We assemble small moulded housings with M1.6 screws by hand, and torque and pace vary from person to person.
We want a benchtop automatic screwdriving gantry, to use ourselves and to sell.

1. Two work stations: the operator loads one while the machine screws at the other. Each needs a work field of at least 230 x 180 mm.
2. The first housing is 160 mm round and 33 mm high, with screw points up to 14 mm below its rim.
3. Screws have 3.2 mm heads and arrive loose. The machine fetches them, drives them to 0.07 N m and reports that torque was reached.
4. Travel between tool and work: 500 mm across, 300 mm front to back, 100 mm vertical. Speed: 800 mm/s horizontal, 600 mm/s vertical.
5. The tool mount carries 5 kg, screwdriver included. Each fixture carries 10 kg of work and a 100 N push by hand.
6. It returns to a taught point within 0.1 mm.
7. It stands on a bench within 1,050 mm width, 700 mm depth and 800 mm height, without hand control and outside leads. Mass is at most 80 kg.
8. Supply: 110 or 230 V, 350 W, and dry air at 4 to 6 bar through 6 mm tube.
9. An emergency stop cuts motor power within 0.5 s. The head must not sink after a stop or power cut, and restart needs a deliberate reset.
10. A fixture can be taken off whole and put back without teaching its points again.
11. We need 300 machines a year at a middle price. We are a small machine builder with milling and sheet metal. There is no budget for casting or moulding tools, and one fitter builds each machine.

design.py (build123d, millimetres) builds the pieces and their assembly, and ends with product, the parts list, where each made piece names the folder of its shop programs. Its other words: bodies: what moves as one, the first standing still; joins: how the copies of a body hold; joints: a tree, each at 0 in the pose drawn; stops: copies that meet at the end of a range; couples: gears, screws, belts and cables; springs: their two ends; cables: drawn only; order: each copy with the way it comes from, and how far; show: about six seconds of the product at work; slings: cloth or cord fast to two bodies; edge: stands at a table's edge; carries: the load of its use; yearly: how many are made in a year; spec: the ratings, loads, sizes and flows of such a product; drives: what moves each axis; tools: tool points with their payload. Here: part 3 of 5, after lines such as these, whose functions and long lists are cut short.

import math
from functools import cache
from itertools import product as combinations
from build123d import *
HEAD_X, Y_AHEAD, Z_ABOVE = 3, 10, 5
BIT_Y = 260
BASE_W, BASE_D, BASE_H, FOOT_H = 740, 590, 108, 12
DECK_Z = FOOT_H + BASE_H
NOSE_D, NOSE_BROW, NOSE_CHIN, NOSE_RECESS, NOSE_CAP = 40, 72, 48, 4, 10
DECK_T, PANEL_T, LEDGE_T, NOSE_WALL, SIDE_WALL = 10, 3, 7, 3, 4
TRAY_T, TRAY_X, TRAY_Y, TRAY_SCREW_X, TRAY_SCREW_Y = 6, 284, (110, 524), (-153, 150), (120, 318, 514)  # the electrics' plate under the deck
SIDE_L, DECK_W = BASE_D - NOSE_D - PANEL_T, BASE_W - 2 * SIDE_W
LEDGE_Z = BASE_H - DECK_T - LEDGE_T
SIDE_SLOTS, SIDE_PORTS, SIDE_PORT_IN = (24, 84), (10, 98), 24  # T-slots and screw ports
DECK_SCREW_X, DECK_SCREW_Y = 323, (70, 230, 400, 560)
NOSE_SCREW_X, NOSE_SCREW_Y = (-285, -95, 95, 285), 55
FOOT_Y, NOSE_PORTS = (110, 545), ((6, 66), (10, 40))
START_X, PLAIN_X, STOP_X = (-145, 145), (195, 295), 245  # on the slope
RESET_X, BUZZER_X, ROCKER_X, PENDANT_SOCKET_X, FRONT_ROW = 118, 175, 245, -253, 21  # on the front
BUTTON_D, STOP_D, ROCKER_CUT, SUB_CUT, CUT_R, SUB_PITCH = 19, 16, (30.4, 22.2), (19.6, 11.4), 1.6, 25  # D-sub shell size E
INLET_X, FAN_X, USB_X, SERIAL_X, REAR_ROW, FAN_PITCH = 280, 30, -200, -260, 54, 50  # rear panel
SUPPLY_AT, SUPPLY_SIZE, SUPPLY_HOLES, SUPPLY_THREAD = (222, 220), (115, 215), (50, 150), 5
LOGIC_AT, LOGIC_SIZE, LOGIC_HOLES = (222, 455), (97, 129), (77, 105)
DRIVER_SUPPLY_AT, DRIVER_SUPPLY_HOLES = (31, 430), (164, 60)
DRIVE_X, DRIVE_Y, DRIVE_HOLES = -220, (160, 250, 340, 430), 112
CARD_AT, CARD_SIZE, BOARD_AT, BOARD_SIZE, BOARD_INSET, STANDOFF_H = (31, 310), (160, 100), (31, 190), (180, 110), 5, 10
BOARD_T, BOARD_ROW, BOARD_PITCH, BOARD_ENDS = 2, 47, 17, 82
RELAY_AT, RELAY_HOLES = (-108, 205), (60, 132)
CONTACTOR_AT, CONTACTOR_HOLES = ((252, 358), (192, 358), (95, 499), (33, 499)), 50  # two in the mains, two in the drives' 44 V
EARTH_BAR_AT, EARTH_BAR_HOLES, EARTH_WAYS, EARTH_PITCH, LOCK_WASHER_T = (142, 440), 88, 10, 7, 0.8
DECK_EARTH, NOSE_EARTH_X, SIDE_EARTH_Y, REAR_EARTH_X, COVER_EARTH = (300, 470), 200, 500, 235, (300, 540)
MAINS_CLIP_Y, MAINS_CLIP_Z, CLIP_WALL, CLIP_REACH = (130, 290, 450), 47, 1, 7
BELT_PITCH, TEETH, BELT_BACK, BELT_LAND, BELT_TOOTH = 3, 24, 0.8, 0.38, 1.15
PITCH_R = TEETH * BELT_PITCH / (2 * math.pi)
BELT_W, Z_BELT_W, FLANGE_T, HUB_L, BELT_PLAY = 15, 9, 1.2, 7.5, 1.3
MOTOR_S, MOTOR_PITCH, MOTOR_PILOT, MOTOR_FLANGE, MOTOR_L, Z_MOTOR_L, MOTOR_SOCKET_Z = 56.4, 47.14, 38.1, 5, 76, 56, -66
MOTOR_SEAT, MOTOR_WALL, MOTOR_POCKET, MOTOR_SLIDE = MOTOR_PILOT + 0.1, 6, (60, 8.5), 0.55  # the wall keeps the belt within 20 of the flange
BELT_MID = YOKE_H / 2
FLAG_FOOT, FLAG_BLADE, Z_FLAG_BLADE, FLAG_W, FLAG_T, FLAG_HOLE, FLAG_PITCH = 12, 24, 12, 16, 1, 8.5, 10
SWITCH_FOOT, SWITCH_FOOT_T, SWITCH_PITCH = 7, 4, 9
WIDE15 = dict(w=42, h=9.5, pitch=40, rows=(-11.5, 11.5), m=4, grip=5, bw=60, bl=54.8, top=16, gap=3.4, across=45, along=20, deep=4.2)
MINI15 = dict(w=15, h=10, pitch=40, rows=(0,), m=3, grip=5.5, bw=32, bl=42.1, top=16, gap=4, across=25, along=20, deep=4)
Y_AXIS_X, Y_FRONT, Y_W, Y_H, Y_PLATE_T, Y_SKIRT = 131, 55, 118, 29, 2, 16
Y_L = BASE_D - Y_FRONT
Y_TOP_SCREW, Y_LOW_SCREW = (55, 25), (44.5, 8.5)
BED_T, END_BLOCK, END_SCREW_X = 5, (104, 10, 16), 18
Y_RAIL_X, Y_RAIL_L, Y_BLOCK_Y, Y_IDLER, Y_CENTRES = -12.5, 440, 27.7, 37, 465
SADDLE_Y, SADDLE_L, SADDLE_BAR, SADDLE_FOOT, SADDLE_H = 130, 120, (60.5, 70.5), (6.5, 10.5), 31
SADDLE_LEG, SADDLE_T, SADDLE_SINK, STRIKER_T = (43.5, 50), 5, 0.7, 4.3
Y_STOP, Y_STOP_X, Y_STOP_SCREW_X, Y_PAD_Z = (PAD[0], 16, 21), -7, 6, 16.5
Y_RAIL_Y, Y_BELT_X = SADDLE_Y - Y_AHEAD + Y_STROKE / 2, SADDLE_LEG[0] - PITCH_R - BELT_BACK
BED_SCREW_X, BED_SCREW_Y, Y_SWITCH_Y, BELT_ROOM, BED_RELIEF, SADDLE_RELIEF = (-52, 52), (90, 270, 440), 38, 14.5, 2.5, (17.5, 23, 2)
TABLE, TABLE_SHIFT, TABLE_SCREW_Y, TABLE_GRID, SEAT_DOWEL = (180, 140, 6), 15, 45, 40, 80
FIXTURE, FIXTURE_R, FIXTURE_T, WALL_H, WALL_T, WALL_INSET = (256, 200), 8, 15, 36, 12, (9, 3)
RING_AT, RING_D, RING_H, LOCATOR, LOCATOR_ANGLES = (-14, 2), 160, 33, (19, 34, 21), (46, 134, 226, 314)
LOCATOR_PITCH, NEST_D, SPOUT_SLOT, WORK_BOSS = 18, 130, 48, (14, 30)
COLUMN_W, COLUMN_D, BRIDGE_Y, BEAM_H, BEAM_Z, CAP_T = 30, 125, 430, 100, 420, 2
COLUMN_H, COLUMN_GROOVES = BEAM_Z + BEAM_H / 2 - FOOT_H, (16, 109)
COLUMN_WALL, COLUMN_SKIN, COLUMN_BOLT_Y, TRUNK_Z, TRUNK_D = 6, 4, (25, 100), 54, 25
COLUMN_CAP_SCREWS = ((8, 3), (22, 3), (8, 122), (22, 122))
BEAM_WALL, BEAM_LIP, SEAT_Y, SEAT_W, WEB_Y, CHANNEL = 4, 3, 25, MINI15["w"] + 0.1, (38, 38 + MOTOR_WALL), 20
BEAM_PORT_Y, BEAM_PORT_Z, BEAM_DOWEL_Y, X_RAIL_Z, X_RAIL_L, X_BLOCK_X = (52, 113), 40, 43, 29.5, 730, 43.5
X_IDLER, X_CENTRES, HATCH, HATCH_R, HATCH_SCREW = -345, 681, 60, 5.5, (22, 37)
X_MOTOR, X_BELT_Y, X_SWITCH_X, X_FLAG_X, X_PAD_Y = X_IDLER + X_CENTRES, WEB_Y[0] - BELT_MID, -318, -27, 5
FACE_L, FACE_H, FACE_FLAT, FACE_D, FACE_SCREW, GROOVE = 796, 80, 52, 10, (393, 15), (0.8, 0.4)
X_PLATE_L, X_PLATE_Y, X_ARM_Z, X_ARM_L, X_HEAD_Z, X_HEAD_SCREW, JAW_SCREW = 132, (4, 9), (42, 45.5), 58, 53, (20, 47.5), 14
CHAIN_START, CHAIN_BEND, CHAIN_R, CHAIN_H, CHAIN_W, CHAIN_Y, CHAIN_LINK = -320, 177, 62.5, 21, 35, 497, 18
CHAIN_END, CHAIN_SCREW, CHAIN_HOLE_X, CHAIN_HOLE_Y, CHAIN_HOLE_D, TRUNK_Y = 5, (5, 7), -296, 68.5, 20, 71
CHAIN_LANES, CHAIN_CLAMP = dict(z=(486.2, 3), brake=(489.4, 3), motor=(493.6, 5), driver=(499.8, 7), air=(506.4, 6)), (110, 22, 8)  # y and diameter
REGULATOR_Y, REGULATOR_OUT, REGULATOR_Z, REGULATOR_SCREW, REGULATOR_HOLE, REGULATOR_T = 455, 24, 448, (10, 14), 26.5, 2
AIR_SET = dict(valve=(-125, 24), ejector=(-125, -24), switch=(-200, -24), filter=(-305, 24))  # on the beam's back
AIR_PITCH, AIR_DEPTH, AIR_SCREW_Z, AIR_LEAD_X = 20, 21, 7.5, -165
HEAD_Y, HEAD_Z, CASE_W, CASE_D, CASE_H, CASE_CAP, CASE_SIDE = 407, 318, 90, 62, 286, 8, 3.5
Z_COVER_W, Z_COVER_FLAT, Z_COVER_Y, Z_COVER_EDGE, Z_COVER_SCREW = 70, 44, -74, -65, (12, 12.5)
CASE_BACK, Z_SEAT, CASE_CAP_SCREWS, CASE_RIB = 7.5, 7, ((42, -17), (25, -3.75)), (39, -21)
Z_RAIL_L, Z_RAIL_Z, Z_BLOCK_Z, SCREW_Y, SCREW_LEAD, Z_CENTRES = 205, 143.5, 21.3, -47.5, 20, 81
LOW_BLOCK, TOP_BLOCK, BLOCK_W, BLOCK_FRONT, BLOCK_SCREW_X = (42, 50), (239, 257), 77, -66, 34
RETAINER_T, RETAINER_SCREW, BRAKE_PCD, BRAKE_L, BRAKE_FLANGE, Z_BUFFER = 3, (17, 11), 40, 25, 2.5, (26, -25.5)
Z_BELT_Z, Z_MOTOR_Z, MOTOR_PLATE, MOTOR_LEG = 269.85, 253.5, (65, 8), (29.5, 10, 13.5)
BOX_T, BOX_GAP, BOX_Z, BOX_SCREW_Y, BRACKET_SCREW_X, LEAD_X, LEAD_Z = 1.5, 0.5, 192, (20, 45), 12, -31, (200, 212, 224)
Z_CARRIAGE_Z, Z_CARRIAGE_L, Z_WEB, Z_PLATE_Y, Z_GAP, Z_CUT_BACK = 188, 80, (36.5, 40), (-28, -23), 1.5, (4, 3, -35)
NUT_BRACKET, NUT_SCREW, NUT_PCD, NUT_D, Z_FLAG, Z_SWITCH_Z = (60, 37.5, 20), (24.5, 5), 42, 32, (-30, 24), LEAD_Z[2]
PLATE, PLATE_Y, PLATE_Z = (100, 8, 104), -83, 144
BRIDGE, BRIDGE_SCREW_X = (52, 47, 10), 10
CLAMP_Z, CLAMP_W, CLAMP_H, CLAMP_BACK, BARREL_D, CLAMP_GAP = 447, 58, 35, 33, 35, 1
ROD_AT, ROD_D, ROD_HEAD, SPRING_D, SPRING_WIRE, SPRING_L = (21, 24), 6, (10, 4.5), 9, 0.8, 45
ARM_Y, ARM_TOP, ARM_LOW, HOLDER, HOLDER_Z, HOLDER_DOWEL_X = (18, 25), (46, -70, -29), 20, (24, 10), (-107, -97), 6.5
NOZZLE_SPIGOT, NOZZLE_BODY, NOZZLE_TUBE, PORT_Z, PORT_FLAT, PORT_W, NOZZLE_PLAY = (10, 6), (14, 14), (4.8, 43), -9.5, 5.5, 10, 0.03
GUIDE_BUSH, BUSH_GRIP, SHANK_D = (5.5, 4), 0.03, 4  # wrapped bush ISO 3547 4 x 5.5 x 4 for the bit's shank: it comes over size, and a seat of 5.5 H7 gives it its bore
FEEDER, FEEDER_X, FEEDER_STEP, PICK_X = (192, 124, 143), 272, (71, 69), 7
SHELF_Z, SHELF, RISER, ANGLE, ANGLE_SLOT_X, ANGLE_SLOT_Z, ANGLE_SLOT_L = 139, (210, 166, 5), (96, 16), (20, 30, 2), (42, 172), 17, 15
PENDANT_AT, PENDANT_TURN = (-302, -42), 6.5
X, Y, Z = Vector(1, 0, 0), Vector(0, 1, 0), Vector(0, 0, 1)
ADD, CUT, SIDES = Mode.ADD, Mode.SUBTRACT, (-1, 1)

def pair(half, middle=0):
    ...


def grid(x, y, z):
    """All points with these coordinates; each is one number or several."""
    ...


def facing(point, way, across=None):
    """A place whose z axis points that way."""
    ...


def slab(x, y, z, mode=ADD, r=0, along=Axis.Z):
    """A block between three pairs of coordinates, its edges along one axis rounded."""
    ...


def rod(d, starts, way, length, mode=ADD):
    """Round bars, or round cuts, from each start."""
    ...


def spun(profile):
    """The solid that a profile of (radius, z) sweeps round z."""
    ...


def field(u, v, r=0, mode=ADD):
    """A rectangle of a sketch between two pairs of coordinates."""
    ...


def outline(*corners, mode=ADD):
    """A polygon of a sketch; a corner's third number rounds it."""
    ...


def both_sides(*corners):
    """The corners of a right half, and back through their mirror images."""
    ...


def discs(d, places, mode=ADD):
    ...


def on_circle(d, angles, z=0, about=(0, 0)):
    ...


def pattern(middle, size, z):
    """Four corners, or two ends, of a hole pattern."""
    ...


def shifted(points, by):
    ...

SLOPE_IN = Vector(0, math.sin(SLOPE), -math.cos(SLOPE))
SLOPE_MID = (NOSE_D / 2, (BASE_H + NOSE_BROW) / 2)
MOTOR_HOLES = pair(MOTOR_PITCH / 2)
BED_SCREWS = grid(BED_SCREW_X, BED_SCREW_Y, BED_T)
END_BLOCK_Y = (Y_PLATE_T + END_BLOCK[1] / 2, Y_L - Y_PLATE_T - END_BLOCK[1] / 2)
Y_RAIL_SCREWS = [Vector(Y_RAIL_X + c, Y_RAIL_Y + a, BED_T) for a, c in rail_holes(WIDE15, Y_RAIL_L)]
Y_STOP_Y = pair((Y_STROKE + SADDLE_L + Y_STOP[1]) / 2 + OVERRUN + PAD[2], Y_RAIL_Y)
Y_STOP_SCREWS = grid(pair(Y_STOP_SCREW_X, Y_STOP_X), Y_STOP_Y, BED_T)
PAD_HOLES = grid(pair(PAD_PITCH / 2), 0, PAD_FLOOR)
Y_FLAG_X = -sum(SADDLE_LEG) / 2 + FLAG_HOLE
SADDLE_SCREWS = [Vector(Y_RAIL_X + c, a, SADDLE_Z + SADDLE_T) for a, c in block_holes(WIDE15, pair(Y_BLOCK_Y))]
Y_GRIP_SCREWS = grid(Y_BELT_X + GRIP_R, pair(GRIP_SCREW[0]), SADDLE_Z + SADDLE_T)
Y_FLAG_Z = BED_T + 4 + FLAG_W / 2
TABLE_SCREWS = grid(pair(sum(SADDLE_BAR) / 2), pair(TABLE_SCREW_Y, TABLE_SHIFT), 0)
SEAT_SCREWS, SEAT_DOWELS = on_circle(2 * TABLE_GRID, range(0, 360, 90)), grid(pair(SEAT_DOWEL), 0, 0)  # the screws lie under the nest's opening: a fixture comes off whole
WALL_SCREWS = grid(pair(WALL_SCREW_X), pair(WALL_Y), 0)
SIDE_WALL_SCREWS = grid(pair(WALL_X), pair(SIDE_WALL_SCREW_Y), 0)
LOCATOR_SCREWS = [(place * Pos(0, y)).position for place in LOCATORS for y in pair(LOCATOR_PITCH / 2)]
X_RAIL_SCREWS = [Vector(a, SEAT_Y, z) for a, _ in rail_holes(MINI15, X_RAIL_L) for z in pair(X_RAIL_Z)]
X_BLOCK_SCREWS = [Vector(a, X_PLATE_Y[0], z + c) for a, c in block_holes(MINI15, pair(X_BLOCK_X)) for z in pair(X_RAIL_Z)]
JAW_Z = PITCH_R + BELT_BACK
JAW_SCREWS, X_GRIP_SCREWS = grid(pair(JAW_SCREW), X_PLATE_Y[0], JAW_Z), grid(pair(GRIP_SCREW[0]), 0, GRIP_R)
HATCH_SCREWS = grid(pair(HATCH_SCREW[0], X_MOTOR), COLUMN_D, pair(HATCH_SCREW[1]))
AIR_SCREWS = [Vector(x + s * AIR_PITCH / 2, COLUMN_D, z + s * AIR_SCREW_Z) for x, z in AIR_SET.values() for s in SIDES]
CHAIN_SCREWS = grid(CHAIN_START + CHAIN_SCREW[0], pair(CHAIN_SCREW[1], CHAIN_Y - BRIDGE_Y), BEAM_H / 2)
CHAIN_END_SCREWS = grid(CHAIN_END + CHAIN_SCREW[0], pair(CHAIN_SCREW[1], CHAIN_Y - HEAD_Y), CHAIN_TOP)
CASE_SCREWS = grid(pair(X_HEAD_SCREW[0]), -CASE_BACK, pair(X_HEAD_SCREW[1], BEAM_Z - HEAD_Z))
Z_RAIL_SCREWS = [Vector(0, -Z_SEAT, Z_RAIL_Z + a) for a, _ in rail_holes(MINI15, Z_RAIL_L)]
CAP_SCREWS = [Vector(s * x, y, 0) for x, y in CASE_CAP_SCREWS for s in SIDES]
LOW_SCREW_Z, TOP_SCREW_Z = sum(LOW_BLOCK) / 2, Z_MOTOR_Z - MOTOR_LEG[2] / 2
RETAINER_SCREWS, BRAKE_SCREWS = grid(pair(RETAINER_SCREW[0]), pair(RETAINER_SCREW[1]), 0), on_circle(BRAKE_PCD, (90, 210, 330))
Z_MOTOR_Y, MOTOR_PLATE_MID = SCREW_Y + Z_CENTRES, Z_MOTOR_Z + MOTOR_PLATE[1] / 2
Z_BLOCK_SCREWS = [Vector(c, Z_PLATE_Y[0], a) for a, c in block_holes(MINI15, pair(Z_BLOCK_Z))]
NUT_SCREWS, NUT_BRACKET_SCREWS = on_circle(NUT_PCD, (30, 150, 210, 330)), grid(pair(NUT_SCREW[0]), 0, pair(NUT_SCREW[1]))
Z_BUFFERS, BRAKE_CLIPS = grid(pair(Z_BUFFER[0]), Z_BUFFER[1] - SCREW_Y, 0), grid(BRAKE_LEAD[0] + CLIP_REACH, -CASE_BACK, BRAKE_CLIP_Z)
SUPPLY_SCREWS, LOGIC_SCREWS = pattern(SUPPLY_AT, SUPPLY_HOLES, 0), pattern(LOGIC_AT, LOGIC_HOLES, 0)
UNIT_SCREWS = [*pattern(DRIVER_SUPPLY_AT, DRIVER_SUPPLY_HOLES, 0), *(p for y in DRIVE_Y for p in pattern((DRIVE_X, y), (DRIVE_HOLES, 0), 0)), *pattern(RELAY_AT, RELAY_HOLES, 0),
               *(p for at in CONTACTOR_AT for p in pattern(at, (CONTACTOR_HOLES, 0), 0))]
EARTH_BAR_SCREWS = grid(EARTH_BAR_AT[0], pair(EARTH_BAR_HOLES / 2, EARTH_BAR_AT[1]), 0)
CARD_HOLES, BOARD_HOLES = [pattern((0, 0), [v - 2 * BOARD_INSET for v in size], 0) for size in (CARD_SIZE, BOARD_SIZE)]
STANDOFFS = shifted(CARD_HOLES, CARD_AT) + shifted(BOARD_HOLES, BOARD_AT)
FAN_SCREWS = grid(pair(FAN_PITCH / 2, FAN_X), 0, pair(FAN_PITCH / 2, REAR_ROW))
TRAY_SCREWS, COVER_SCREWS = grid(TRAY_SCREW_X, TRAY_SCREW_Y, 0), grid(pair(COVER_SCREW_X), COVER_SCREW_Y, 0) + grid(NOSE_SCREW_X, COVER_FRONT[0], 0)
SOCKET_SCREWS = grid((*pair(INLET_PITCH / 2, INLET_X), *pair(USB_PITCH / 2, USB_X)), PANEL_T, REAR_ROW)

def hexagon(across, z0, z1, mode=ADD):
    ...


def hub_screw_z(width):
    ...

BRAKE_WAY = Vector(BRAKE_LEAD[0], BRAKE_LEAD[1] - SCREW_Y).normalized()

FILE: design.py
def make_brake():
    """A closed unit: its own friction flange lies on z = 0; armature and coil lie below the disc."""
    room = -BRAKE_FLANGE - 4.1
    with BuildPart() as brake:
        add(spun([(4.5, 0), (23, 0), (23, -BRAKE_L), (7, -BRAKE_L), (7, room), (17.2, room), (17.2, -BRAKE_FLANGE), (4.5, -BRAKE_FLANGE)]))
        add(Solid.make_box(8, 9, 6).moved(facing(-BRAKE_L / 2 * Z, BRAKE_WAY, Z) * Pos(-4, -4.5, 21)))  # its keyed socket
        rod(3.2, BRAKE_SCREWS, -Z, BRAKE_L, CUT)
    return brake.part


def make_screw_seal():
    """V-ring V-16A, stretched on the screw: it throws off what runs down the screw, and its lip closes the low block's top, on z = 0."""
    with BuildPart() as seal:
        add(spun([(7.7, 2), (7.7, 5.5), (10, 5.5), (11, 3), (9.2, 2.4), (11.4, 0.4), (10.9, 0)]))
    return seal.part


def make_brake_disc():
    with BuildPart() as disc:
        add(spun([(3, -0.05), (16.5, -0.05), (16.5, -4.05), (5.25, -4.05), (5.25, -8), (3, -8)]))
        slab((0, 4), pair(1), (-8, 0), CUT)
    return disc.part


def make_drag_chain():
    """From its fixed end's underside: side plates with link seams and pivots, a crossbar inside and outside at each link, and a strain relief near each end."""
    run, top, back = CHAIN_BEND - CHAIN_START, 2 * CHAIN_R, HEAD_X + CHAIN_END - CHAIN_START
    mid, half = CHAIN_H / 2, CHAIN_W / 2

    def link(s):
        a = min(max(s - run, 0) / CHAIN_R, math.pi)
        x = min(s, run) + CHAIN_R * math.sin(a) - max(s - run - math.pi * CHAIN_R, 0)
        return Location((x, 0, mid + CHAIN_R * (1 - math.cos(a))), (0, -math.degrees(a), 0))

    links = [link(s) for s in range(45, int(2 * run - back + math.pi * CHAIN_R) - 12, CHAIN_LINK)]
    with BuildPart() as chain:
        with BuildSketch(Plane.XZ):
            for r, mode in ((CHAIN_R + mid, ADD), (CHAIN_R - mid, CUT)):
                discs(2 * r, [(run, mid + CHAIN_R)], mode)
            field((0, run), (0, top + CHAIN_H), mode=CUT)
            outline((0, 0), (run, 0), (run, CHAIN_H), (8, CHAIN_H - 3, 10), (0, 6))
            field((back, run), (top, top + CHAIN_H))
        extrude(amount=half, both=True)
        slab((-1, 2 * run), pair(half - 4.5), (-1, 2 * top), CUT)
        add([Solid.make_box(15, CHAIN_W - 4, 2.5).moved(place * Pos(-7.5, 2 - half, z)) for place in links for z in (0.6 - mid, mid - 3.1)])
        for x, z in ((0, 0), (back, top)):
            slab((x, x + 2 * CHAIN_SCREW[0]), pair(half - 1), (z, z + 2))
            rod(3.4, grid(x + CHAIN_SCREW[0], pair(CHAIN_SCREW[1]), z), Z, 2, CUT)
        for x, z in ((CHAIN_CLAMP[0], mid), (back + CHAIN_CLAMP[1], top + mid)):
            slab((x, x + CHAIN_CLAMP[2]), pair(half - 4), pair(mid - 3, z))
            for y, d in CHAIN_LANES.values():
                rod(d, (x, y - CHAIN_Y, z), X, CHAIN_CLAMP[2], CUT)
        add([Solid.make_cylinder(2.5, 0.6, Plane(origin=(CHAIN_LINK / 2 - 5, y, 0), z_dir=Y)).moved(place) for place in links for y in (-half, half - 0.6)], mode=CUT)
        add([Solid.make_box(0.8, 1, CHAIN_H + 2).moved(place * Pos(CHAIN_LINK / 2, y, -mid - 1)) for place in links for y in (-half, half - 1)], mode=CUT)
    return chain.part


# The screwdriver, from the clamp's underside
DRIVER_TOP, CHUCK_Z, BIT_SHOULDER, BIT_TIP = 145, (-82, -73), -104.5, -147  # the bit lies 3 inside the nozzle, and can stand out 9
RELIEF_TOP, RELIEF_WAY = Vector(-12, 8, 196), Vector(-0.45, 0.35, 0.82).normalized()


def make_driver_case():
    r = BARREL_D / 2
    with BuildPart() as case:
        with BuildSketch(Plane.XZ):
            with BuildLine():
                Polyline((r, 40), (r, -2), (r - 2.5, -2), (r - 2.5, 125), (5, 133), (5, DRIVER_TOP), (10, DRIVER_TOP), (11.5, DRIVER_TOP - 1.5), (11.5, 137))
                Spline((11.5, 137), (16.3, 132), (18.2, 120), (18.8, 98), (r, 60), (r, 40))
            make_face()
        revolve(axis=Axis.Z)
        for z in (118, 114):  # vents
            slab((-20, -12), (-12, -8), pair(0.8, z), CUT)
        rod(4, [Vector(-9, -13.8, 125), Vector(-13, -11.5, 90)], Vector(-0.6, -0.8, 0), 6, CUT)  # case screws
        slab(pair(5.5), (-25, -16.5), (42, 107), CUT, 3, Axis.Y)
    return case.part


def make_driver_lever():
    with BuildPart() as lever:
        slab(pair(5.4), (-20.5, -16.5), (42.2, 106.8), r=3, along=Axis.Y)
    return lever.part


def make_driver_nose():
    with BuildPart() as nose:
        add(spun([(15, -2), (17.3, -2), (17, -29), (16, -30), (13.8, -51), (12.5, -52), (9, -65), (6.05, -65), (6.05, -50), (11.5, -50), (14, -29)]))
        slab(pair(2.5), (-20, -14), (-46, -34), CUT)  # window of the torque scale
    return nose.part


def make_driver_works():
    """Motor, planetary gear, ball clutch and torque spring."""
    with BuildPart() as works:
        add(spun([(0, 118), (6, 118), (6, 110), (14, 110), (14, 48), (5, 48), (5, 42), (15, 42), (15, 6), (12, 6), (12, -16), (10, -16), (10, -50), (6.05, -50), (6.05, -14), (0, -14)]))
    return works.part


def make_driver_spindle():
    with BuildPart() as spindle:
        add(spun([(0, -14.5), (6, -14.5), (6, CHUCK_Z[1]), (9.5, CHUCK_Z[1]), (9.5, CHUCK_Z[0] + 1), (8.5, CHUCK_Z[0]), (2, CHUCK_Z[0]), (2, -62), (0, -62)]))
        slab((1.4, 2), pair(2), (-68, -62))
    return spindle.part


def make_driver_relief():
    with BuildPart() as relief:
        stations = [(Vector(0, 0, DRIVER_TOP), Z, 12), (Vector(-0.5, 0.3, 160), Z, 10.5), (Vector(-4.5, 3, 179), Vector(-0.3, 0.2, 0.93), 10), (RELIEF_TOP, RELIEF_WAY, 9)]
        for p, way, d in stations:
            with BuildSketch(Plane(origin=p, z_dir=way, x_dir=Y.cross(way))):
                Circle(d / 2)
        loft()
        spine = Edge.make_spline([p for p, _, _ in stations])
        add([spun([(3.8, -0.6), (8, -0.6), (8, 0.6), (3.8, 0.6)]).moved(facing(spine @ (k / 20), spine % (k / 20))) for k in range(9, 19)], mode=CUT)  # its ribs
    return relief.part


def make_bit():
    with BuildPart() as bit:
        add(spun([(0, -62), (SHANK_D / 2, -62), (SHANK_D / 2, BIT_SHOULDER), (1, BIT_SHOULDER - 1), (1, BIT_TIP + 1.6), (0.3, BIT_TIP), (0, BIT_TIP)]))
        slab((1.4, 2), pair(2), (-68, -62), CUT)  # the driving flat
    return bit.part


def make_bit_seal():
    with BuildPart() as seal:
        Torus(2.42, 0.5)
    return seal.part


ELBOW_X, ELBOW_TOP, ELBOW_STUD, ELBOW_HEX = -13, 20, 3, 5


def make_elbow():
    """Its M5 stud points to +x from x = 0; the tube goes up."""
    with BuildPart() as elbow:
        with BuildSketch(Plane.YZ):
            RegularPolygon(4, 6, major_radius=False)
        extrude(amount=-ELBOW_HEX)
        rod(5, (0, 0, 0), X, ELBOW_STUD)
        rod(8.5, (-ELBOW_HEX, 0, 0), -X, 7)
        add(spun([(0, -4.5), (4.5, -4.5), (6.2, 2), (6.2, ELBOW_TOP - 3), (0, ELBOW_TOP - 3)]).moved(Pos(ELBOW_X, 0, 0)))
        rod(2.5, (ELBOW_STUD, 0, 0), -X, ELBOW_STUD - ELBOW_X, CUT)
        rod(4, (ELBOW_X, 0, -1), Z, ELBOW_TOP, CUT)
    return elbow.part


def make_spring_rod():
    """A shoulder screw, ISO 7379; its shoulder lies on z = 0, the M5 thread below."""
    length, (head, height) = SPRING_L + BRIDGE[2], ROD_HEAD
    with BuildPart() as guide:
        add(spun([(0, -9.5), (1.9, -9.5), (2.5, -8.9), (2.5, -1.6), (1.9, -1.6), (1.9, 0), (ROD_D / 2, 0), (ROD_D / 2, length), (head / 2, length), (head / 2, length + height - 0.5), (head / 2 - 0.5, length + height), (0, length + height)]))
        hexagon(3, length + 2, length + height, CUT)
    return guide.part


TIE_PITCH = 6.5


def make_cable_tie():
    """Round two lines side by side; its head lies beside the one on the origin."""
    with BuildPart() as tie:
        with BuildSketch():
            with Locations((TIE_PITCH / 2, 0)):
                SlotOverall(TIE_PITCH + 9, 9)
                SlotOverall(TIE_PITCH + 7, 7, mode=CUT)
        extrude(amount=1.25, both=True)
        slab((-8, -4), pair(2.3), pair(2.3))
        slab((-12, -8), pair(0.5), pair(1.25))
    return tie.part


NECK_TIE = Vector(-3, -20, 140)


def make_neck_tie():
    """Holds the suction tube to the driver's neck."""
    with BuildPart() as tie:
        with BuildSketch():
            for band, mode in ((1, ADD), (0, CUT)):
                add(Face(Wire.make_convex_hull([Edge.make_circle(11.52 + band), Edge.make_circle(3 + band).moved(Pos(NECK_TIE.X, NECK_TIE.Y))])), mode=mode)
        extrude(amount=1.25, both=True)
        slab((12, 16), pair(2.3), pair(2.3))
    return tie.part


def make_spring_post():
    with BuildPart() as post:
        add(spun([(0, -6), (1.5, -6), (1.5, 0), (2.4, 0), (2.4, 2.5), (1.5, 2.5), (1.5, 7.5), (2.2, 7.5), (2.2, 8.5), (0, 8.5)]))
    return post.part


# Air set
PORT_DROP = -22


def make_regulator():
    """Filter-regulator; its shoulder lies on z = 0, the gauge toward -x."""
    with BuildPart() as body:
        add(spun([(0, -44), (17, -44), (17, -1), (16, 0), (13, 0), (13, 9), (10, 9), (10, 12), (12, 12), (12, 26), (11.3, 27), (11.3, 36), (10.3, 37), (0, 37)]))
        rod(1.6, on_circle(24.4, range(0, 360, 20), 13), Z, 13, CUT)  # the knob's flutes
        rod(19, (0, -20, PORT_DROP), Y, 40)
        rod(12, (0, 0, PORT_DROP), -X, 26)
        rod(36, (-26, 0, PORT_DROP), -X, 23)
        rod(32, (-49, 0, PORT_DROP), X, 1.5, CUT)
    return body.part

def make_regulator_bowl():
    with BuildPart() as bowl:
        add(spun([(15, -44), (15, -47), (12.5, -88), (10.5, -91), (4.5, -91), (4.5, -100), (2, -101), (2, -109), (0, -109), (0, -89), (10.5, -88), (13, -47), (13, -44)]))
    return bowl.part


def make_regulator_filter():
    with BuildPart() as element:
        add(spun([(0, -44), (8.5, -44), (8.5, -54), (10, -57), (0, -57)]))
    return element.part


def make_regulator_fitting():
    with BuildPart() as fitting:
        hexagon(15, 0, 7)
        rod(13, (0, 0, 7), Z, 5)
        rod(4, (0, 0, 0), Z, 12, CUT)
    return fitting.part


def make_air_unit(length, extra=0):
    """A block on the beam's back, along x, with a push-in port at each end; extra: its coil or silencer."""
    with BuildPart() as unit:
        slab(pair(length / 2), (0, AIR_DEPTH), pair(12), r=2, along=Axis.X)
        rod(12, (-length / 2 - 8, 12, 0), X, length + 16)
        rod(4, (-length / 2 - 8, 12, 0), X, length + 16, CUT)
        if extra:
            rod(15, (0, AIR_DEPTH, 0), Y, extra)
        rod(3.3, [Vector(s * AIR_PITCH / 2, 0, s * AIR_SCREW_Z) for s in SIDES], Y, AIR_DEPTH, CUT)
    return unit.part


# Panel parts: the panel's face lies on z = 0, the body below
def make_button():
    with BuildPart() as button:
        add(spun([(0, -32), (7, -32), (7, -22), (BUTTON_D / 2, -22), (BUTTON_D / 2, 0), (11, 0), (11, 0.6), (9.5, 2), (8, 2), (8, 1), (7.6, 1), (7.6, 2), (0, 2)]))
    return button.part


def make_start_button():
    with BuildPart() as button:
        add(spun([(0, -32), (7, -32), (7, -22), (BUTTON_D / 2, -22), (BUTTON_D / 2, 0), (11, 0), (11, 0.6), (9.5, 2), (8, 2), (8, 0.5), (5.8, 0.5), (5.8, 2), (0, 2)]))
    return button.part


def make_stop_body():
    with BuildPart() as stop:
        add(spun([(0, -32), (7.5, -32), (7.5, -14), (STOP_D / 2, -14), (STOP_D / 2, 0), (20, 0), (20, 0.8), (9.5, 0.8), (9.5, 8), (0, 8)]))
    return stop.part


def make_stop_head():
    with BuildPart() as head:
        add(spun([(0, 8), (7, 8), (7, 12), (14.5, 12), (15.5, 13), (15.5, 18), (14, 20.5), (8, 22), (0, 22.5)]))
    return head.part


def make_buzzer():
    with BuildPart() as buzzer:
        add(spun([(0, -30), (7.5, -30), (7.5, -18), (STOP_D / 2, -18), (STOP_D / 2, 0), (9.5, 0), (9.5, 8), (8.3, 8), (8.3, 7), (8.9, 7), (8.9, 6), (0, 6)]))
    return buzzer.part


def make_buzzer_lens():
    with BuildPart() as lens:
        add(spun([(0, 6), (8.9, 6), (8.9, 7), (8.3, 7), (8.3, 11.5), (7.3, 12.5), (1.5, 12.5), (1.5, 10), (0, 10)]))
    return lens.part


def make_rocker_body():
    w, h = ROCKER_CUT[0] / 2 - 0.1, ROCKER_CUT[1] / 2 - 0.1
    with BuildPart() as body:
        slab(pair(w), pair(h), (-26, 0), r=0.4)
        slab(pair(16), pair(12.5), (0, 2.2), r=1)
        slab(pair(12.5), pair(9), (-4, 3), CUT)
        for s in SIDES:  # snap arms
            with BuildSketch(Plane.XZ):
                outline((s * w, -NOSE_WALL), (s * (w + 0.7), -NOSE_WALL), (s * w, -NOSE_WALL - 9))
            extrude(amount=4, both=True)
            slab((s * (w - 2), s * (w - 1)), pair(12), (-20, -0.5), CUT)
    return body.part


def make_rocker():
    with BuildPart() as rocker:
        with BuildSketch(Plane.XZ):
            outline((-12.3, -4), (12.3, -4), (12.3, 7), (0, 3.5), (-12.3, 2.8))
        extrude(amount=8.8, both=True)
    return rocker.part


def make_sub_socket():
    with BuildPart() as socket:
        slab(pair(15.4), pair(6.3), (0, 1), r=1)
        slab(pair(8.3), pair(4), (1, 6), r=2.5)
        slab(pair(9.6), pair(5.5), (-10, 0), r=2)
        rod(3.1, grid(pair(SUB_PITCH / 2), 0, 0), Z, 1, CUT)
    return socket.part


PLUG_L = 38


def make_sub_plug():
    with BuildPart() as plug:
        slab(pair(16.8), pair(7.5), (0, 7), r=2)
        with BuildSketch(Plane.XZ):
            outline(*both_sides((11.5, 7), (8.8, 13), (8.8, 20), (5.5, 26)))
        extrude(amount=7, both=True)
        add(spun([(0, 26), *((r, z) for k in range(4) for r, z in ((5.6 - 0.3 * k, 26 + 3 * k), (5.6 - 0.3 * k, 28 + 3 * k), (4.2, 28 + 3 * k), (4.2, 29 + 3 * k))), (0, PLUG_L)]))
        ends = grid(pair(SUB_PITCH / 2), 0, 7)
        rod(7, ends, Z, 26)  # thumb screws
        rod(3, ends, -Z, 11)
        rod(3, shifted(ends, 26 * Z), -Z, 1.5, CUT)
    return plug.part


def make_flanged_socket(size, depth, pitch, mouth):
    with BuildPart() as socket:
        slab(pair(pitch / 2 + 5), pair(size[1] / 2 + 2.2), (0, 3), r=3)
        slab(pair(size[0] / 2), pair(size[1] / 2), (-depth, 0), r=1.2)
        slab(pair(mouth[0] / 2), pair(mouth[1] / 2), (8 - depth, 3), CUT, 2)
        add([spun([(0, 0), (1.7, 0), (1.7, 1.34), (3.36, 3), (0, 3)]).moved(Pos(x, 0)) for x in pair(pitch / 2)], mode=CUT)
    return socket.part


def make_fan():
    with BuildPart() as fan:
        slab(pair(30), pair(30), (0, 25), r=4)
        rod(57, (0, 0, 0), Z, 25, CUT)
        rod(26, (0, 0, 0), Z, 23)
        for s in (pair(29), pair(1.5)), (pair(1.5), pair(29)):
            slab(*s, (0, 2.5))
        add([Solid.make_box(16, 1, 17).moved(Rot(0, 0, a) * Pos(11, 0, 13) * Rot(35, 0, 0) * Pos(0, -0.5, -8.5)) for a in range(0, 360, 72)])
        rod(4, grid(pair(FAN_PITCH / 2), pair(FAN_PITCH / 2), 0), Z, 10, CUT)
    return fan.part


# Electrics, each standing on z = 0
def make_supply(size, holes, m):
    w, d = size[0] / 2, size[1] / 2
    with BuildPart() as supply:
        slab(pair(w), pair(d), (0, 30))
        slab(pair(w), (-d, 17 - d), (18, 30), CUT)  # the terminal row
        rod(56, (0, d - 47, 30), -Z, 1, CUT)  # its vents
        rod(m, pattern((0, 0), holes, 0), Z, SUPPLY_THREAD, CUT)
    return supply.part


def make_flanged_unit(size, foot, holes, plugs=()):
    """A box on a mounting flange, with plugs on its top."""
    with BuildPart() as unit:
        slab(pair(foot[0] / 2), pair(foot[1] / 2), (0, 3), r=2)
        slab(pair(size[0] / 2), pair(size[1] / 2), (0, size[2]), r=2)
        for x, y in plugs:
            slab(pair(11, x), pair(5, y), (size[2], size[2] + 8))
        rod(4.5, pattern((0, 0), holes, 0), Z, 3, CUT)
    return unit.part


DRIVE_PLUGS, DRIVER_PLUGS = ((-34, 28), (0, 28), (34, 28)), ((55, 20), (-60, 20), (-30, 20))
RELAY_PLUGS, CONTACTOR_PLUGS = ((-20, 50), (20, 50), (-20, -50), (20, -50)), ((0, 15), (0, 0), (0, -15))
EARTH_WAY_Y = [(k - (EARTH_WAYS - 1) / 2) * EARTH_PITCH for k in range(EARTH_WAYS)]


def make_earth_bar():
    """One way and one clamping screw for each wire."""
    with BuildPart() as bar:
        slab(pair(4.5), pair(EARTH_BAR_HOLES / 2 + 5), (0, 9))
        rod(5, grid(0, EARTH_WAY_Y, 9), Z, 3)
        rod(3.2, grid(4.5, EARTH_WAY_Y, 4.5), -X, 9, CUT)
        rod(4.5, grid(0, pair(EARTH_BAR_HOLES / 2), 0), Z, 9, CUT)
    return bar.part


def make_motion_card():
    with BuildPart() as card:
        slab(pair(CARD_SIZE[0] / 2), pair(CARD_SIZE[1] / 2), (0, BOARD_T))
        for y in pair(42):
            slab(pair(66), pair(5, y), (BOARD_T, 12))
        for x, size in ((-35, 10), (5, 12), (45, 6)):
            slab(pair(size, x), pair(size), (BOARD_T, BOARD_T + 1.6))
        rod(3.2, CARD_HOLES, Z, BOARD_T, CUT)
    return card.part


def make_earth_tag():
    with BuildPart() as tag:
        rod(8, (0, 0, 0), Z, 1)
        slab(pair(2.5), (0, 8), (0, 1))
        rod(4.5, (0, 7, 2.25), Y, 8)
        rod(4.3, (0, 0, 0), Z, 1, CUT)
    return tag.part


# Screw feeder, a bought unit
HOPPER_X, FEED_RAIL_Z = (93, 150), FEEDER_STEP[1] + 4


def feeder_outline(inset=0):
    (length, _, height), (step, deck), t = FEEDER, FEEDER_STEP, inset
    with BuildSketch(Plane.XZ) as sketch:
        outline((t, t), (length - t, t), (length - t, height - t, 8 - t), (step + t, height - t, 8 - t), (step + t, deck - t), (t, deck - t, 3 - t))
    return sketch.sketch


def make_feeder_case():
    half, height = FEEDER[1] / 2 - 2, FEEDER[2]
    with BuildPart() as case:
        extrude(feeder_outline(), half, both=True)
        extrude(feeder_outline(1.5), half, both=True, mode=CUT)
        slab(HOPPER_X, pair(half), (height - 2, height), CUT)
        for x in (HOPPER_X[0] - 1.5, HOPPER_X[1]):  # hopper walls and sloping floor
            slab((x, x + 1.5), pair(half), (1, height - 1))
        with BuildSketch(Plane.YZ.offset(HOPPER_X[0])):
            outline(*both_sides((12, 40), (half, 72), (half, 70), (12.5, 38.5)))
        extrude(amount=HOPPER_X[1] - HOPPER_X[0])
        slab((FEEDER_STEP[0] - 1, HOPPER_X[0] + 1), pair(5), (FEEDER_STEP[1], FEED_RAIL_Z + 7), CUT)  # the gate
        for x, s in combinations(ANGLE_SLOT_X, SIDES):
            slab(pair(6, x), (s * half, s * (half - 8)), (1, ANGLE_SLOT_Z + 6))
            rod(4, (x, s * half, ANGLE_SLOT_Z), -s * Y, 8, CUT)
    return case.part


def make_feeder_sides():
    half, height = FEEDER[1] / 2, FEEDER[2]
    dimples = [(x, z) for x in (110, 121, 132, 152, 163, 174) for z in range(38, 104, 13)]
    with BuildPart() as sides:
        extrude(feeder_outline(), half, both=True)
        slab(pair(200), pair(half - 2), (0, height), CUT)
        add([Solid.make_box(5, 0.8, 5).moved(Pos(x - 2.5, y, z - 2.5)) for x, z in dimples for y in (-half, half - 0.8)], mode=CUT)
        slab((108, 134), pair(half), (height - 5, height), CUT)
        rod(4.5, grid(ANGLE_SLOT_X, -half, ANGLE_SLOT_Z), Y, 2 * half, CUT)
    return sides.part


def make_feeder_studs():
    """The heads of its side screws."""
    with BuildPart() as heads:
        for (x, z), s in combinations(((82, 135), (168, 135), (78, 81), (48, 63), (6, 34), (186, 34)), SIDES):
            add(spun([(0, 0), (2.8, 0), (2.6, 0.9), (1.4, 1.6), (0, 1.6)]).moved(facing((x, s * FEEDER[1] / 2, z), s * Y)))
    return heads.part


def make_feeder_lid():
    half, height = FEEDER[1] / 2, FEEDER[2]
    with BuildPart() as lid:
        slab(HOPPER_X, pair(half - 2), (height - 1.5, height))
        slab((109, 133), pair(half), (height - 1.5, height))
        for s in SIDES:
            slab((109, 133), (s * (half - 2), s * half), (height - 5, height))
        rod(13, (121, 38, height), -Z, 2, CUT)
    return lid.part


def make_feeder_panel():
    with BuildPart() as panel:
        slab((FEEDER_STEP[0] - 1, FEEDER_STEP[0]), (-46, -4), (97, 134), r=2, along=Axis.X)
        rod(6.5, grid(FEEDER_STEP[0], (-38.5, -29.5, -20.5, -11.5), 105), -X, 1.8)
    return panel.part


def make_feeder_digits():
    with BuildPart() as digits:
        slab((FEEDER_STEP[0] - 1.6, FEEDER_STEP[0] - 1), (-41, -9), (117, 130))
    return digits.part


def make_feeder_switch():
    with BuildPart() as switch:
        slab(pair(7.5, 168), pair(10.5, -28), (FEEDER[2], FEEDER[2] + 2), r=1)
        slab(pair(5, 168), pair(7, -28), (FEEDER[2], FEEDER[2] + 4))
    return switch.part


def make_feeder_rail():
    """Separating disc, two-blade rail, and the hold-down bracket over it."""
    deck, step = FEEDER_STEP[1], FEEDER_STEP[0]
    with BuildPart() as rail:
        slab((2, 42), pair(24), (deck, deck + 1.5), r=2)
        rod(22, (PICK_X + 10, 0, deck), Z, 4)
        rod(1.8, (PICK_X, 0, deck + 4), -Z, 4, CUT)
        rod(5.5, [Vector(PICK_X + 10, 0, deck), *grid((8, 34), pair(18), deck)], Z, 6)
        for s in SIDES:
            slab((PICK_X + 22, HOPPER_X[1]), (s * 0.9, s * 2.4), (deck, FEED_RAIL_Z))
        slab((40, step - 1), (-2.4, 30), (deck, deck + 1.5))
        with BuildSketch(Plane.XZ.offset(-10)):
            outline((40, deck), (step - 1, deck), (step - 1, deck + 30), (40, deck + 23))
        extrude(amount=-1.5)
        slab((40, step - 1), (-6, 11), (deck + 20, deck + 21.5))
        slab((40, step - 1), (-6, -4.5), (FEED_RAIL_Z + 3, deck + 21))
        rod(5, grid((46, 63), -6, deck + 14), -Y, 3)
    return rail.part


def make_feeder_sensor():
    with BuildPart() as sensor:
        for s in SIDES:
            slab(pair(4, PICK_X), (s * 9.5, s * 15), (FEEDER_STEP[1] + 1.5, FEEDER_STEP[1] + 8))
    return sensor.part


def make_feeder_works():
    """Lifting drum with its motor, rocking brush, vibrator and disc motor."""
    with BuildPart() as works:
        rod(100, (HOPPER_X[1] + 1.5, 0, 80), X, 12)
        rod(25, (HOPPER_X[1] + 1.5, 0, 80), X, 36)
        rod(6, (HOPPER_X[0], 0, 122), X, HOPPER_X[1] - HOPPER_X[0])
        slab((100, 138), pair(2), (FEED_RAIL_Z + 3, 122))
        slab((55, 88), pair(15), (1.5, 60))
        rod(28, (PICK_X + 10, 0, FEEDER_STEP[1] - 1.5), -Z, 30)
    return works.part


# Teach pendant, a bought unit; from the middle of its plug end
PENDANT_L, PENDANT_SEAM, PENDANT_H, PENDANT_PLUG_Z = 210, 11, 28, 11


def pendant_shell():
    with BuildSketch() as plan:
        outline(*both_sides((40, 0, 10), (40, 64, 45), (55, 102, 30), (53, PENDANT_L, 20)))
    with BuildPart() as shell:
        extrude(plan.sketch, PENDANT_H)
        fillet(shell.edges().group_by(Axis.Z)[-1], 8)
        fillet(shell.edges().group_by(Axis.Z)[0], 6)
        rod(3, grid(pair(SUB_PITCH / 2), 0, PENDANT_PLUG_Z - 3), Y, 5, CUT)
    return shell.part


def make_pendant_back():
    with BuildPart() as back:
        add(pendant_shell())
        slab(pair(60), (-1, 220), (PENDANT_SEAM, 40), CUT)
    return back.part


def make_pendant_front():
    with BuildPart() as front:
        add(pendant_shell())
        slab(pair(60), (-1, 220), (-1, PENDANT_SEAM), CUT)
        slab(pair(31), (134, 186), (PENDANT_H - 1.5, 40), CUT)
    return front.part


def make_pendant_screen():
    with BuildPart() as screen:
        slab(pair(31), (134, 186), (PENDANT_H - 1.5, PENDANT_H - 0.7))
    return screen.part


def make_pendant_keys():
    with BuildPart() as keys:
        with BuildSketch(Plane.XY.offset(PENDANT_H)):
            with Locations((0, 72)), GridLocations(14.5, 14, 4, 6):
                RectangleRounded(12.5, 11, 2)
            for x, w in ((-22, 12.5), (0, 19), (22, 12.5)):
                field(pair(w / 2, x), (117, 127), 2)
        extrude(amount=0.8)
    return keys.part


def make_workpiece():
    """The customer's moulded housing: a dish with ribs, screw bosses and a spout."""
    r, wall = RING_D / 2, 2.5
    with BuildPart() as work:
        with BuildSketch(Plane.XZ):
            outline((r - 6, 0), (r + 40, 0, 20), (r + 48, RING_H), (r - 6, RING_H))
        extrude(amount=21, both=True)
        with BuildSketch(Plane.XZ):
            outline((r - 6, wall), (r + 38, wall, 18), (r + 45.5, RING_H), (r - 6, RING_H))
        extrude(amount=21 - wall, both=True, mode=CUT)
        rod(RING_D, (0, 0, 0), Z, RING_H)
        rod(RING_D - 2 * wall, (0, 0, wall), Z, RING_H, CUT)
        slab((r - 8, r + 1), pair(21 - wall), (12, RING_H), CUT)
        rod(6, on_circle(RING_D - 8, range(30, 360, 60), wall), Z, RING_H - wall - 2)
        slab((NEST_D / 2 - 3, r - 4), pair(SPOUT_SLOT / 2 - 0.1), (-6, 0), r=2)  # its foot in the fixture's slot keeps it from turning
        for d, h, deep, places in ((13, 27, 8, [WORK_BOSS, (-30, 22)]), (8, 24, 3.4, [(-16, 28), (-6, 32), (3, 34), (26, 22), (-36, -10), (20, -30), (-12, -34)]), (6, 17, 0, [(36, 14), (44, 20), (50, 8)])):
            tops = [Vector(*p, wall + h) for p in places]
            rod(d, tops, -Z, h)
            if deep:
                rod(d - 4, tops, -Z, deep, CUT)
            rod(1.3, tops, -Z, deep + 6, CUT)  # pilot holes for M1.6
    return work.part


# Where the sub-assemblies lie
BASE = Pos(0, 0, FOOT_H)
Y_AXES = [Pos(s * Y_AXIS_X, Y_FRONT, DECK_Z) for s in SIDES]
SADDLES = [axis * Pos(0, SADDLE_Y, 0) for axis in Y_AXES]
TABLES = [saddle * Pos(0, -TABLE_SHIFT, SADDLE_H) for saddle in SADDLES]
FLOORS = [table * Pos(0, 0, TABLE[2]) for table in TABLES]
WALLS = [floor * Pos(0, 0, FIXTURE_T) for floor in FLOORS]
TOPS = [wall * Pos(0, 0, WALL_H) for wall in WALLS]
NESTS = [top * Pos(0, 0, FIXTURE_T) for top in TOPS]
COLUMNS = [BASE * Pos(s * BASE_W / 2, BRIDGE_Y, 0) for s in SIDES]
COLUMN_CAPS = [Pos(x, BRIDGE_Y, FOOT_H + COLUMN_H) for x in (-BASE_W / 2 - COLUMN_W, BASE_W / 2)]
BEAM = Pos(0, BRIDGE_Y, BEAM_Z)
X_CARRIAGE = BEAM * Pos(HEAD_X, 0, 0)
HEAD = Pos(HEAD_X, HEAD_Y, HEAD_Z)
BALL_SCREW = HEAD * Pos(0, SCREW_Y, 0)
Z_CARRIAGE, NUT = HEAD * Pos(0, 0, Z_CARRIAGE_Z), BALL_SCREW * Pos(0, 0, Z_CARRIAGE_Z)
SLIDE = HEAD * Pos(0, PLATE_Y, PLATE_Z)
FLOAT = Pos(HEAD_X, BIT_Y, CLAMP_Z)
NOZZLE = FLOAT * Pos(0, 0, HOLDER_Z[0])
ELBOW = NOZZLE * Pos(-PORT_FLAT, 0, PORT_Z)
CASE_CAPS = [HEAD, HEAD * Pos(0, 0, CASE_H) * Rot(0, 180, 0)]
FEEDERS = [Pos(s * FEEDER_X, BIT_Y, SHELF_Z) * Rot(0, 0, 90 - 90 * s) for s in SIDES]
PENDANT = Pos(*PENDANT_AT, DECK_Z) * Rot(0, 0, PENDANT_TURN)
REGULATOR = Pos(-BASE_W / 2 - COLUMN_W - REGULATOR_OUT, REGULATOR_Y, REGULATOR_Z)
REAR, TRAY, HUNG = BASE * Pos(0, BASE_D - PANEL_T, 0), BASE * Pos(0, 0, BASE_H - DECK_T - TRAY_T), Rot(180, 0, 0)
EARTHS = [BASE * facing((*DECK_EARTH, BASE_H - DECK_T), -Z, X), BASE * facing((NOSE_EARTH_X, NOSE_SCREW_Y, LEDGE_Z), -Z, -X), *(BASE * facing((s * DECK_SCREW_X, SIDE_EARTH_Y, LEDGE_Z), -Z, X) for s in SIDES),
          REAR * facing((REAR_EARTH_X, 0, REAR_ROW), -Y, X), BASE * facing((*COVER_EARTH, PANEL_T), Z, -X)]
MOTOR_SUPPLY, LOGIC_SUPPLY, DRIVER_SUPPLY, RELAY, EARTH_BAR = [TRAY * Pos(*at) * HUNG for at in (SUPPLY_AT, LOGIC_AT, DRIVER_SUPPLY_AT, RELAY_AT, EARTH_BAR_AT)]
STEPPER_DRIVES, CONTACTORS = [TRAY * Pos(DRIVE_X, y) * HUNG for y in DRIVE_Y], [TRAY * Pos(*at) * HUNG for at in CONTACTOR_AT]
BOARDS = [TRAY * Pos(*at, -STANDOFF_H) * HUNG for at in (CARD_AT, BOARD_AT)]
MAINS_CLIPS, LEAD_CLIPS = [BASE * facing((DECK_W / 2, y, MAINS_CLIP_Z), -X, Z) for y in MAINS_CLIP_Y], [HEAD * facing(p, -Y, -X) for p in BRAKE_CLIPS]
AIR = {name: BEAM * Pos(x, COLUMN_D, z) for name, (x, z) in AIR_SET.items()}

# Left Y, right Y and X: from the idler's middle, x toward the motor, z along its shaft
DRIVES = [*(axis * facing((Y_BELT_X, Y_IDLER, BELT_MID), Z, Y) for axis in Y_AXES), BEAM * facing((X_IDLER, X_BELT_Y, 0), -Y, X)]
GRIP_AT = [(SADDLE_Y - Y_IDLER, -1)] * 2 + [(HEAD_X - X_IDLER, 1)]
PULLEYS = [drive * Pos(c, 0, 0) for drive, c in zip(DRIVES, (Y_CENTRES, Y_CENTRES, X_CENTRES))]
MOTORS = [pulley * Pos(0, 0, -BELT_MID - MOTOR_WALL) for pulley in PULLEYS]
GRIPS = [drive * Pos(x, s * PITCH_R, 0) * Rot(0, 0, 90 - 90 * s) for drive, (x, s) in zip(DRIVES, GRIP_AT)]
BELT_PLATES, JAW = [grip * facing((0, BELT_BACK, 0), Y, X) for grip in GRIPS], X_CARRIAGE * Pos(0, X_PLATE_Y[1], JAW_Z)
Z_DRIVE = BALL_SCREW * facing((0, 0, Z_BELT_Z), Z, Y)
Z_PULLEY, SCREW_PULLEY = Z_DRIVE * Pos(Z_CENTRES, 0, 0), BALL_SCREW * facing((0, 0, Z_BELT_Z), -Z, X)
Z_MOTOR = Z_PULLEY * Pos(0, 0, Z_MOTOR_Z - Z_BELT_Z)
SWITCHES = [*(axis * Pos(Y_FLAG_X, Y_SWITCH_Y, BED_T) for axis in Y_AXES), BEAM * facing((X_SWITCH_X, WEB_Y[0], 0), -Y, -Z), HEAD * facing((Z_FLAG[0], -CASE_BACK, Z_SWITCH_Z), -Y, -X)]
FLAGS = [*(saddle * facing((Y_FLAG_X, -SADDLE_L / 2, Y_FLAG_Z), -Y, X) for saddle in SADDLES), X_CARRIAGE * facing((X_FLAG_X, X_PLATE_Y[1], 0), Y, Z), Z_CARRIAGE * facing((Z_FLAG[0], Z_PLATE_Y[1], Z_FLAG[1]), Y, -X)]
FERRITE = facing((HEAD_X - 24, 296, 670), (-0.66, 0.7, 0.26))
TIES = [facing((HEAD_X - 20.5, 283, 656.5), (-0.4, 0.7, 0.6), (0.7, -0.2, 0.7)), facing((HEAD_X - 50, 436, 647), (0.1, 1, -0.4), (-1, 0.1, 0))]


def on_slope(x):
    return BASE * facing((x, *SLOPE_MID), -SLOPE_IN, X)


def on_front(x):
    return BASE * facing((x, NOSE_RECESS, FRONT_ROW), -Y, X)


def on_rear(x):
    return REAR * facing((x, PANEL_T, REAR_ROW), Y, X)


BUTTONS = [*map(on_slope, PLAIN_X), on_front(RESET_X)]
SUB_SOCKETS = [on_front(PENDANT_SOCKET_X), on_rear(SERIAL_X)]
PLUGS = [PENDANT * facing((0, 0, PENDANT_PLUG_Z - 3), -Y, X), SUB_SOCKETS[0] * Pos(0, 0, 6)]
BEHIND = Pos(0, 0, -NOSE_WALL) * Rot(180, 0, 0)


def where(place, *point):
    return (place * Pos(*point)).position


def heading(place, way):
    return where(place, *way) - place.position


def seats(frames, points, way, lift=0):
    """Screws driven that way; their heads bear so far before the points."""
    return [frame * facing(Vector(p) - way * lift, -way) for frame in (frames if isinstance(frames, list) else [frames]) for p in points]


def hub_screws(pulleys, width, bore):
    """Two to a pulley: one on the shaft's flat, one square to it."""
    z = hub_screw_z(width)
    return [place for pulley in pulleys for place in seats(pulley, grid(bore / 2 - 0.5, 0, z), -X, 4) + seats(pulley, grid(0, bore / 2, z), -Y, 4)]


def mirrored(make):
    return [place for s in SIDES for place in make(s)]


SWITCH_HOLES, FLAG_HOLES = grid(pair(SWITCH_PITCH / 2), -SWITCH_FOOT, SWITCH_FOOT_T), grid(-FLAG_HOLE, pair(FLAG_PITCH / 2), FLAG_T)
Y_ENDS = [axis * place for axis in Y_AXES for place in (Pos(0, 0, 0), Pos(0, Y_L, 0) * Rot(0, 0, 180))]
Y_STOPS = [axis * Pos(Y_STOP_X, y, BED_T) * Rot(0, 0, turn) for axis in Y_AXES for y, turn in zip(Y_STOP_Y, (0, 180))]
PADS = [*(stop * facing((0, Y_STOP[1] / 2, Y_PAD_Z), Y, X) for stop in Y_STOPS), *(BEAM * facing((s * BASE_W / 2, X_PAD_Y, 0), -s * X, Z) for s in SIDES)]
# Set screws, jack screws and all screws of the moving bodies go in with medium thread locker.
SCREWS = {
    "Deck screw": ("ISO4762 M4x12", seats(BASE, grid(pair(DECK_SCREW_X), DECK_SCREW_Y, LEDGE_Z), Z)),
    "Nose screw": ("ISO4762 M4x12", seats(BASE, grid(NOSE_SCREW_X, NOSE_SCREW_Y, LEDGE_Z), Z)),
    "Nose cap screw": ("ISO4762 M4x16", mirrored(lambda s: seats(BASE, [(s * BASE_W / 2, y, z) for y, z in NOSE_PORTS], -s * X, -4.5))),
    "Tray screw": ("ISO4762 M4x12", seats(TRAY, TRAY_SCREWS, Z)),
    "Cover screw": ("ISO7380 M4x8", seats(BASE, COVER_SCREWS, Z)),
    "Rear screw": ("ISO7380 M4x12", seats(REAR, grid(pair(BASE_W / 2 - SIDE_PORT_IN), PANEL_T, SIDE_PORTS), -Y)),
    "Fan screw": ("ISO7380 M4x12", seats(REAR, FAN_SCREWS, -Y, PANEL_T)),
    "Socket screw": ("ISO10642 M3x6", seats(REAR, SOCKET_SCREWS, -Y, 3)),
    "Supply screw": ("ISO10642 M4x10", seats(TRAY, SUPPLY_SCREWS, -Z, TRAY_T)),
    "Logic screw": ("ISO10642 M3x10", seats(TRAY, LOGIC_SCREWS, -Z, TRAY_T)),
    "Unit screw": ("ISO7380 M4x8", seats(TRAY, UNIT_SCREWS, Z, 3)),
    "Earth bar screw": ("ISO4762 M4x14", seats(TRAY, EARTH_BAR_SCREWS, Z, 9)),
    "Earth screw": ("ISO4762 M4x6", seats(EARTHS[:4], grid(0, 0, 1 + LOCK_WASHER_T), -Z)),
    "Earth bolt": ("ISO7380 M4x12", seats(EARTHS[4:], grid(0, 0, -PANEL_T), Z)),
    "Clip screw": ("ISO7380 M3x6", seats(MAINS_CLIPS + LEAD_CLIPS, grid(0, 0, 2 * CLIP_WALL), -Z)),
    "Board screw": ("ISO7380 M3x6", seats(TRAY, STANDOFFS, Z, STANDOFF_H + BOARD_T)),
    "Bed screw": ("ISO10642 M5x12", seats(Y_AXES, BED_SCREWS, -Z)),
    "Y rail screw": ("ISO4762 M4x10", seats(Y_AXES, Y_RAIL_SCREWS, -Z, WIDE15["grip"])),
    "End block screw": ("ISO4762 M4x20", seats(Y_AXES, grid(pair(END_SCREW_X), END_BLOCK_Y, BED_T), -Z, END_BLOCK[2])),
    "Y stop screw": ("ISO4762 M4x20", seats(Y_AXES, Y_STOP_SCREWS, -Z, Y_STOP[2] - 5.5)),
    "Buffer screw": ("ISO4762 M3x10", seats(PADS, PAD_HOLES, -Z)),
    "End plate screw": ("ISO7380 M4x10", seats(Y_ENDS, grid(pair(Y_LOW_SCREW[0]), 0, Y_LOW_SCREW[1]), Y)),
    "Y cover screw": ("ISO7380 M3x8", seats(Y_ENDS, grid(pair(Y_TOP_SCREW[0]), 0, Y_TOP_SCREW[1]), Y)),
    "Jack screw": ("ISO4762 M4x14", seats(Y_AXES, grid(Y_BELT_X, Y_PLATE_T + 5, BELT_MID), Y) + seats(BEAM, grid(-BASE_W / 2 - COLUMN_WALL, X_BELT_Y, 0), X)),
    "Motor screw": ("ISO4762 M4x10", seats([*MOTORS, Z_MOTOR], grid(MOTOR_HOLES, MOTOR_HOLES, -MOTOR_FLANGE), Z)),
    "Hub screw": ("ISO4026 M4x4", hub_screws(PULLEYS, BELT_W, 8) + hub_screws([Z_PULLEY], Z_BELT_W, 8) + hub_screws([SCREW_PULLEY], Z_BELT_W, 10)),
    "Saddle screw": ("ISO10642 M4x8", seats(SADDLES, SADDLE_SCREWS, -Z, -SADDLE_SINK)),
    "Y grip screw": ("ISO10642 M3x12", seats(SADDLES, Y_GRIP_SCREWS, -Z)),
    "Flag screw": ("ISO7380 M3x6", seats(FLAGS, FLAG_HOLES, -Z)),
    "Switch screw": ("ISO4762 M3x8", seats(SWITCHES, SWITCH_HOLES, -Z)),
    "Table screw": ("ISO10642 M5x16", seats(FLOORS, TABLE_SCREWS, -Z)),
    "Seat screw": ("ISO4762 M5x16", seats(WALLS, SEAT_SCREWS, -Z, -5)),
    "Floor screw": ("ISO4762 M5x20", seats(FLOORS, WALL_SCREWS + SIDE_WALL_SCREWS, Z, -6)),
    "Top screw": ("ISO4762 M5x16", seats(NESTS, WALL_SCREWS, -Z, -9)),
    "Locator screw": ("ISO4762 M4x20", seats(TOPS, LOCATOR_SCREWS, Z, -5)),
    "Column bolt": ("ISO4762 M6x16", mirrored(lambda s: seats(COLUMNS[s > 0], grid(0, COLUMN_BOLT_Y, SIDE_SLOTS), -s * X, COLUMN_WALL))),
    "Beam bolt": ("ISO4762 M6x20", mirrored(lambda s: seats(BEAM, grid(s * BASE_W / 2, BEAM_PORT_Y, pair(BEAM_PORT_Z)), -s * X, COLUMN_WALL))),
    "Column cap screw": ("ISO7380 M3x8", seats(COLUMN_CAPS, [(x, y, CAP_T) for x, y in COLUMN_CAP_SCREWS], -Z)),
    "Face screw": ("ISO7380 M4x16", seats(BEAM, grid(pair(FACE_SCREW[0]), -FACE_D, pair(FACE_SCREW[1])), Y)),
    "Hatch screw": ("ISO7380 M3x6", seats(BEAM, HATCH_SCREWS, -Y, CAP_T)),
    "Regulator screw": ("ISO7380 M4x8", seats(REGULATOR, grid(REGULATOR_OUT, pair(REGULATOR_SCREW[0]), REGULATOR_SCREW[1]), X, REGULATOR_T)),
    "Air set screw": ("ISO4762 M3x25", seats(BEAM, AIR_SCREWS, -Y, AIR_DEPTH)),
    "Chain screw": ("ISO7380 M3x5", seats(BEAM, CHAIN_SCREWS, -Z, 2) + seats(HEAD, CHAIN_END_SCREWS, -Z, 2)),

    "X rail screw": ("ISO4762 M3x12", seats(BEAM, X_RAIL_SCREWS, Y, MINI15["grip"])),
    "X block screw": ("ISO7380 M3x8", seats(X_CARRIAGE, X_BLOCK_SCREWS, Y)),
    "Jaw screw": ("ISO7380 M3x10", seats(X_CARRIAGE, JAW_SCREWS, Y)),
    "X grip screw": ("ISO10642 M3x16", seats(X_CARRIAGE, shifted(X_GRIP_SCREWS, X_PLATE_Y[1] * Y), Y)),
    "Case screw": ("ISO10642 M5x20", seats(HEAD, CASE_SCREWS, Y)),
    "Z rail screw": ("ISO4762 M3x12", seats(HEAD, Z_RAIL_SCREWS, Y, MINI15["grip"])),
    "Low block screw": ("ISO4762 M4x16", seats(HEAD, grid(pair(BLOCK_SCREW_X), 0, LOW_SCREW_Z), -Y)),
    "Top block screw": ("ISO4762 M4x25", seats(HEAD, grid(pair(BLOCK_SCREW_X), MOTOR_LEG[1], TOP_SCREW_Z), -Y)),
    "Retainer screw": ("ISO7380 M3x10", seats(BALL_SCREW, RETAINER_SCREWS, -Z, TOP_BLOCK[1] + RETAINER_T)),
    "Brake screw": ("ISO4762 M3x30", seats(BALL_SCREW, BRAKE_SCREWS, Z, BRAKE_L - LOW_BLOCK[0])),
    "Case cap screw": ("ISO7380 M3x16", seats(CASE_CAPS, CAP_SCREWS, Z)),
    "Z cover screw": ("ISO7380 M3x8", seats(CASE_CAPS, grid(pair(Z_COVER_SCREW[0]), Z_COVER_Y, Z_COVER_SCREW[1]), Y)),
    "Box screw": ("ISO7380 M3x8", mirrored(lambda s: seats(HEAD, grid(s * BLOCK_W / 2, BOX_SCREW_Y, MOTOR_PLATE_MID), -s * X, BOX_T))),
    "Chain bracket screw": ("ISO7380 M4x10", seats(HEAD, grid(pair(BRACKET_SCREW_X), MOTOR_PLATE[0], MOTOR_PLATE_MID), -Y, BOX_T + PANEL_T)),
    "Z block screw": ("ISO10642 M3x8", seats(Z_CARRIAGE, Z_BLOCK_SCREWS, Y)),
    "Nut screw": ("ISO4762 M4x20", seats(NUT, NUT_SCREWS, Z, NUT_BRACKET[2] / 2 + 10)),
    "Nut bracket screw": ("ISO4762 M4x35", seats(Z_CARRIAGE, NUT_BRACKET_SCREWS, Y, NUT_BRACKET[1] - 7 - Z_PLATE_Y[0])),
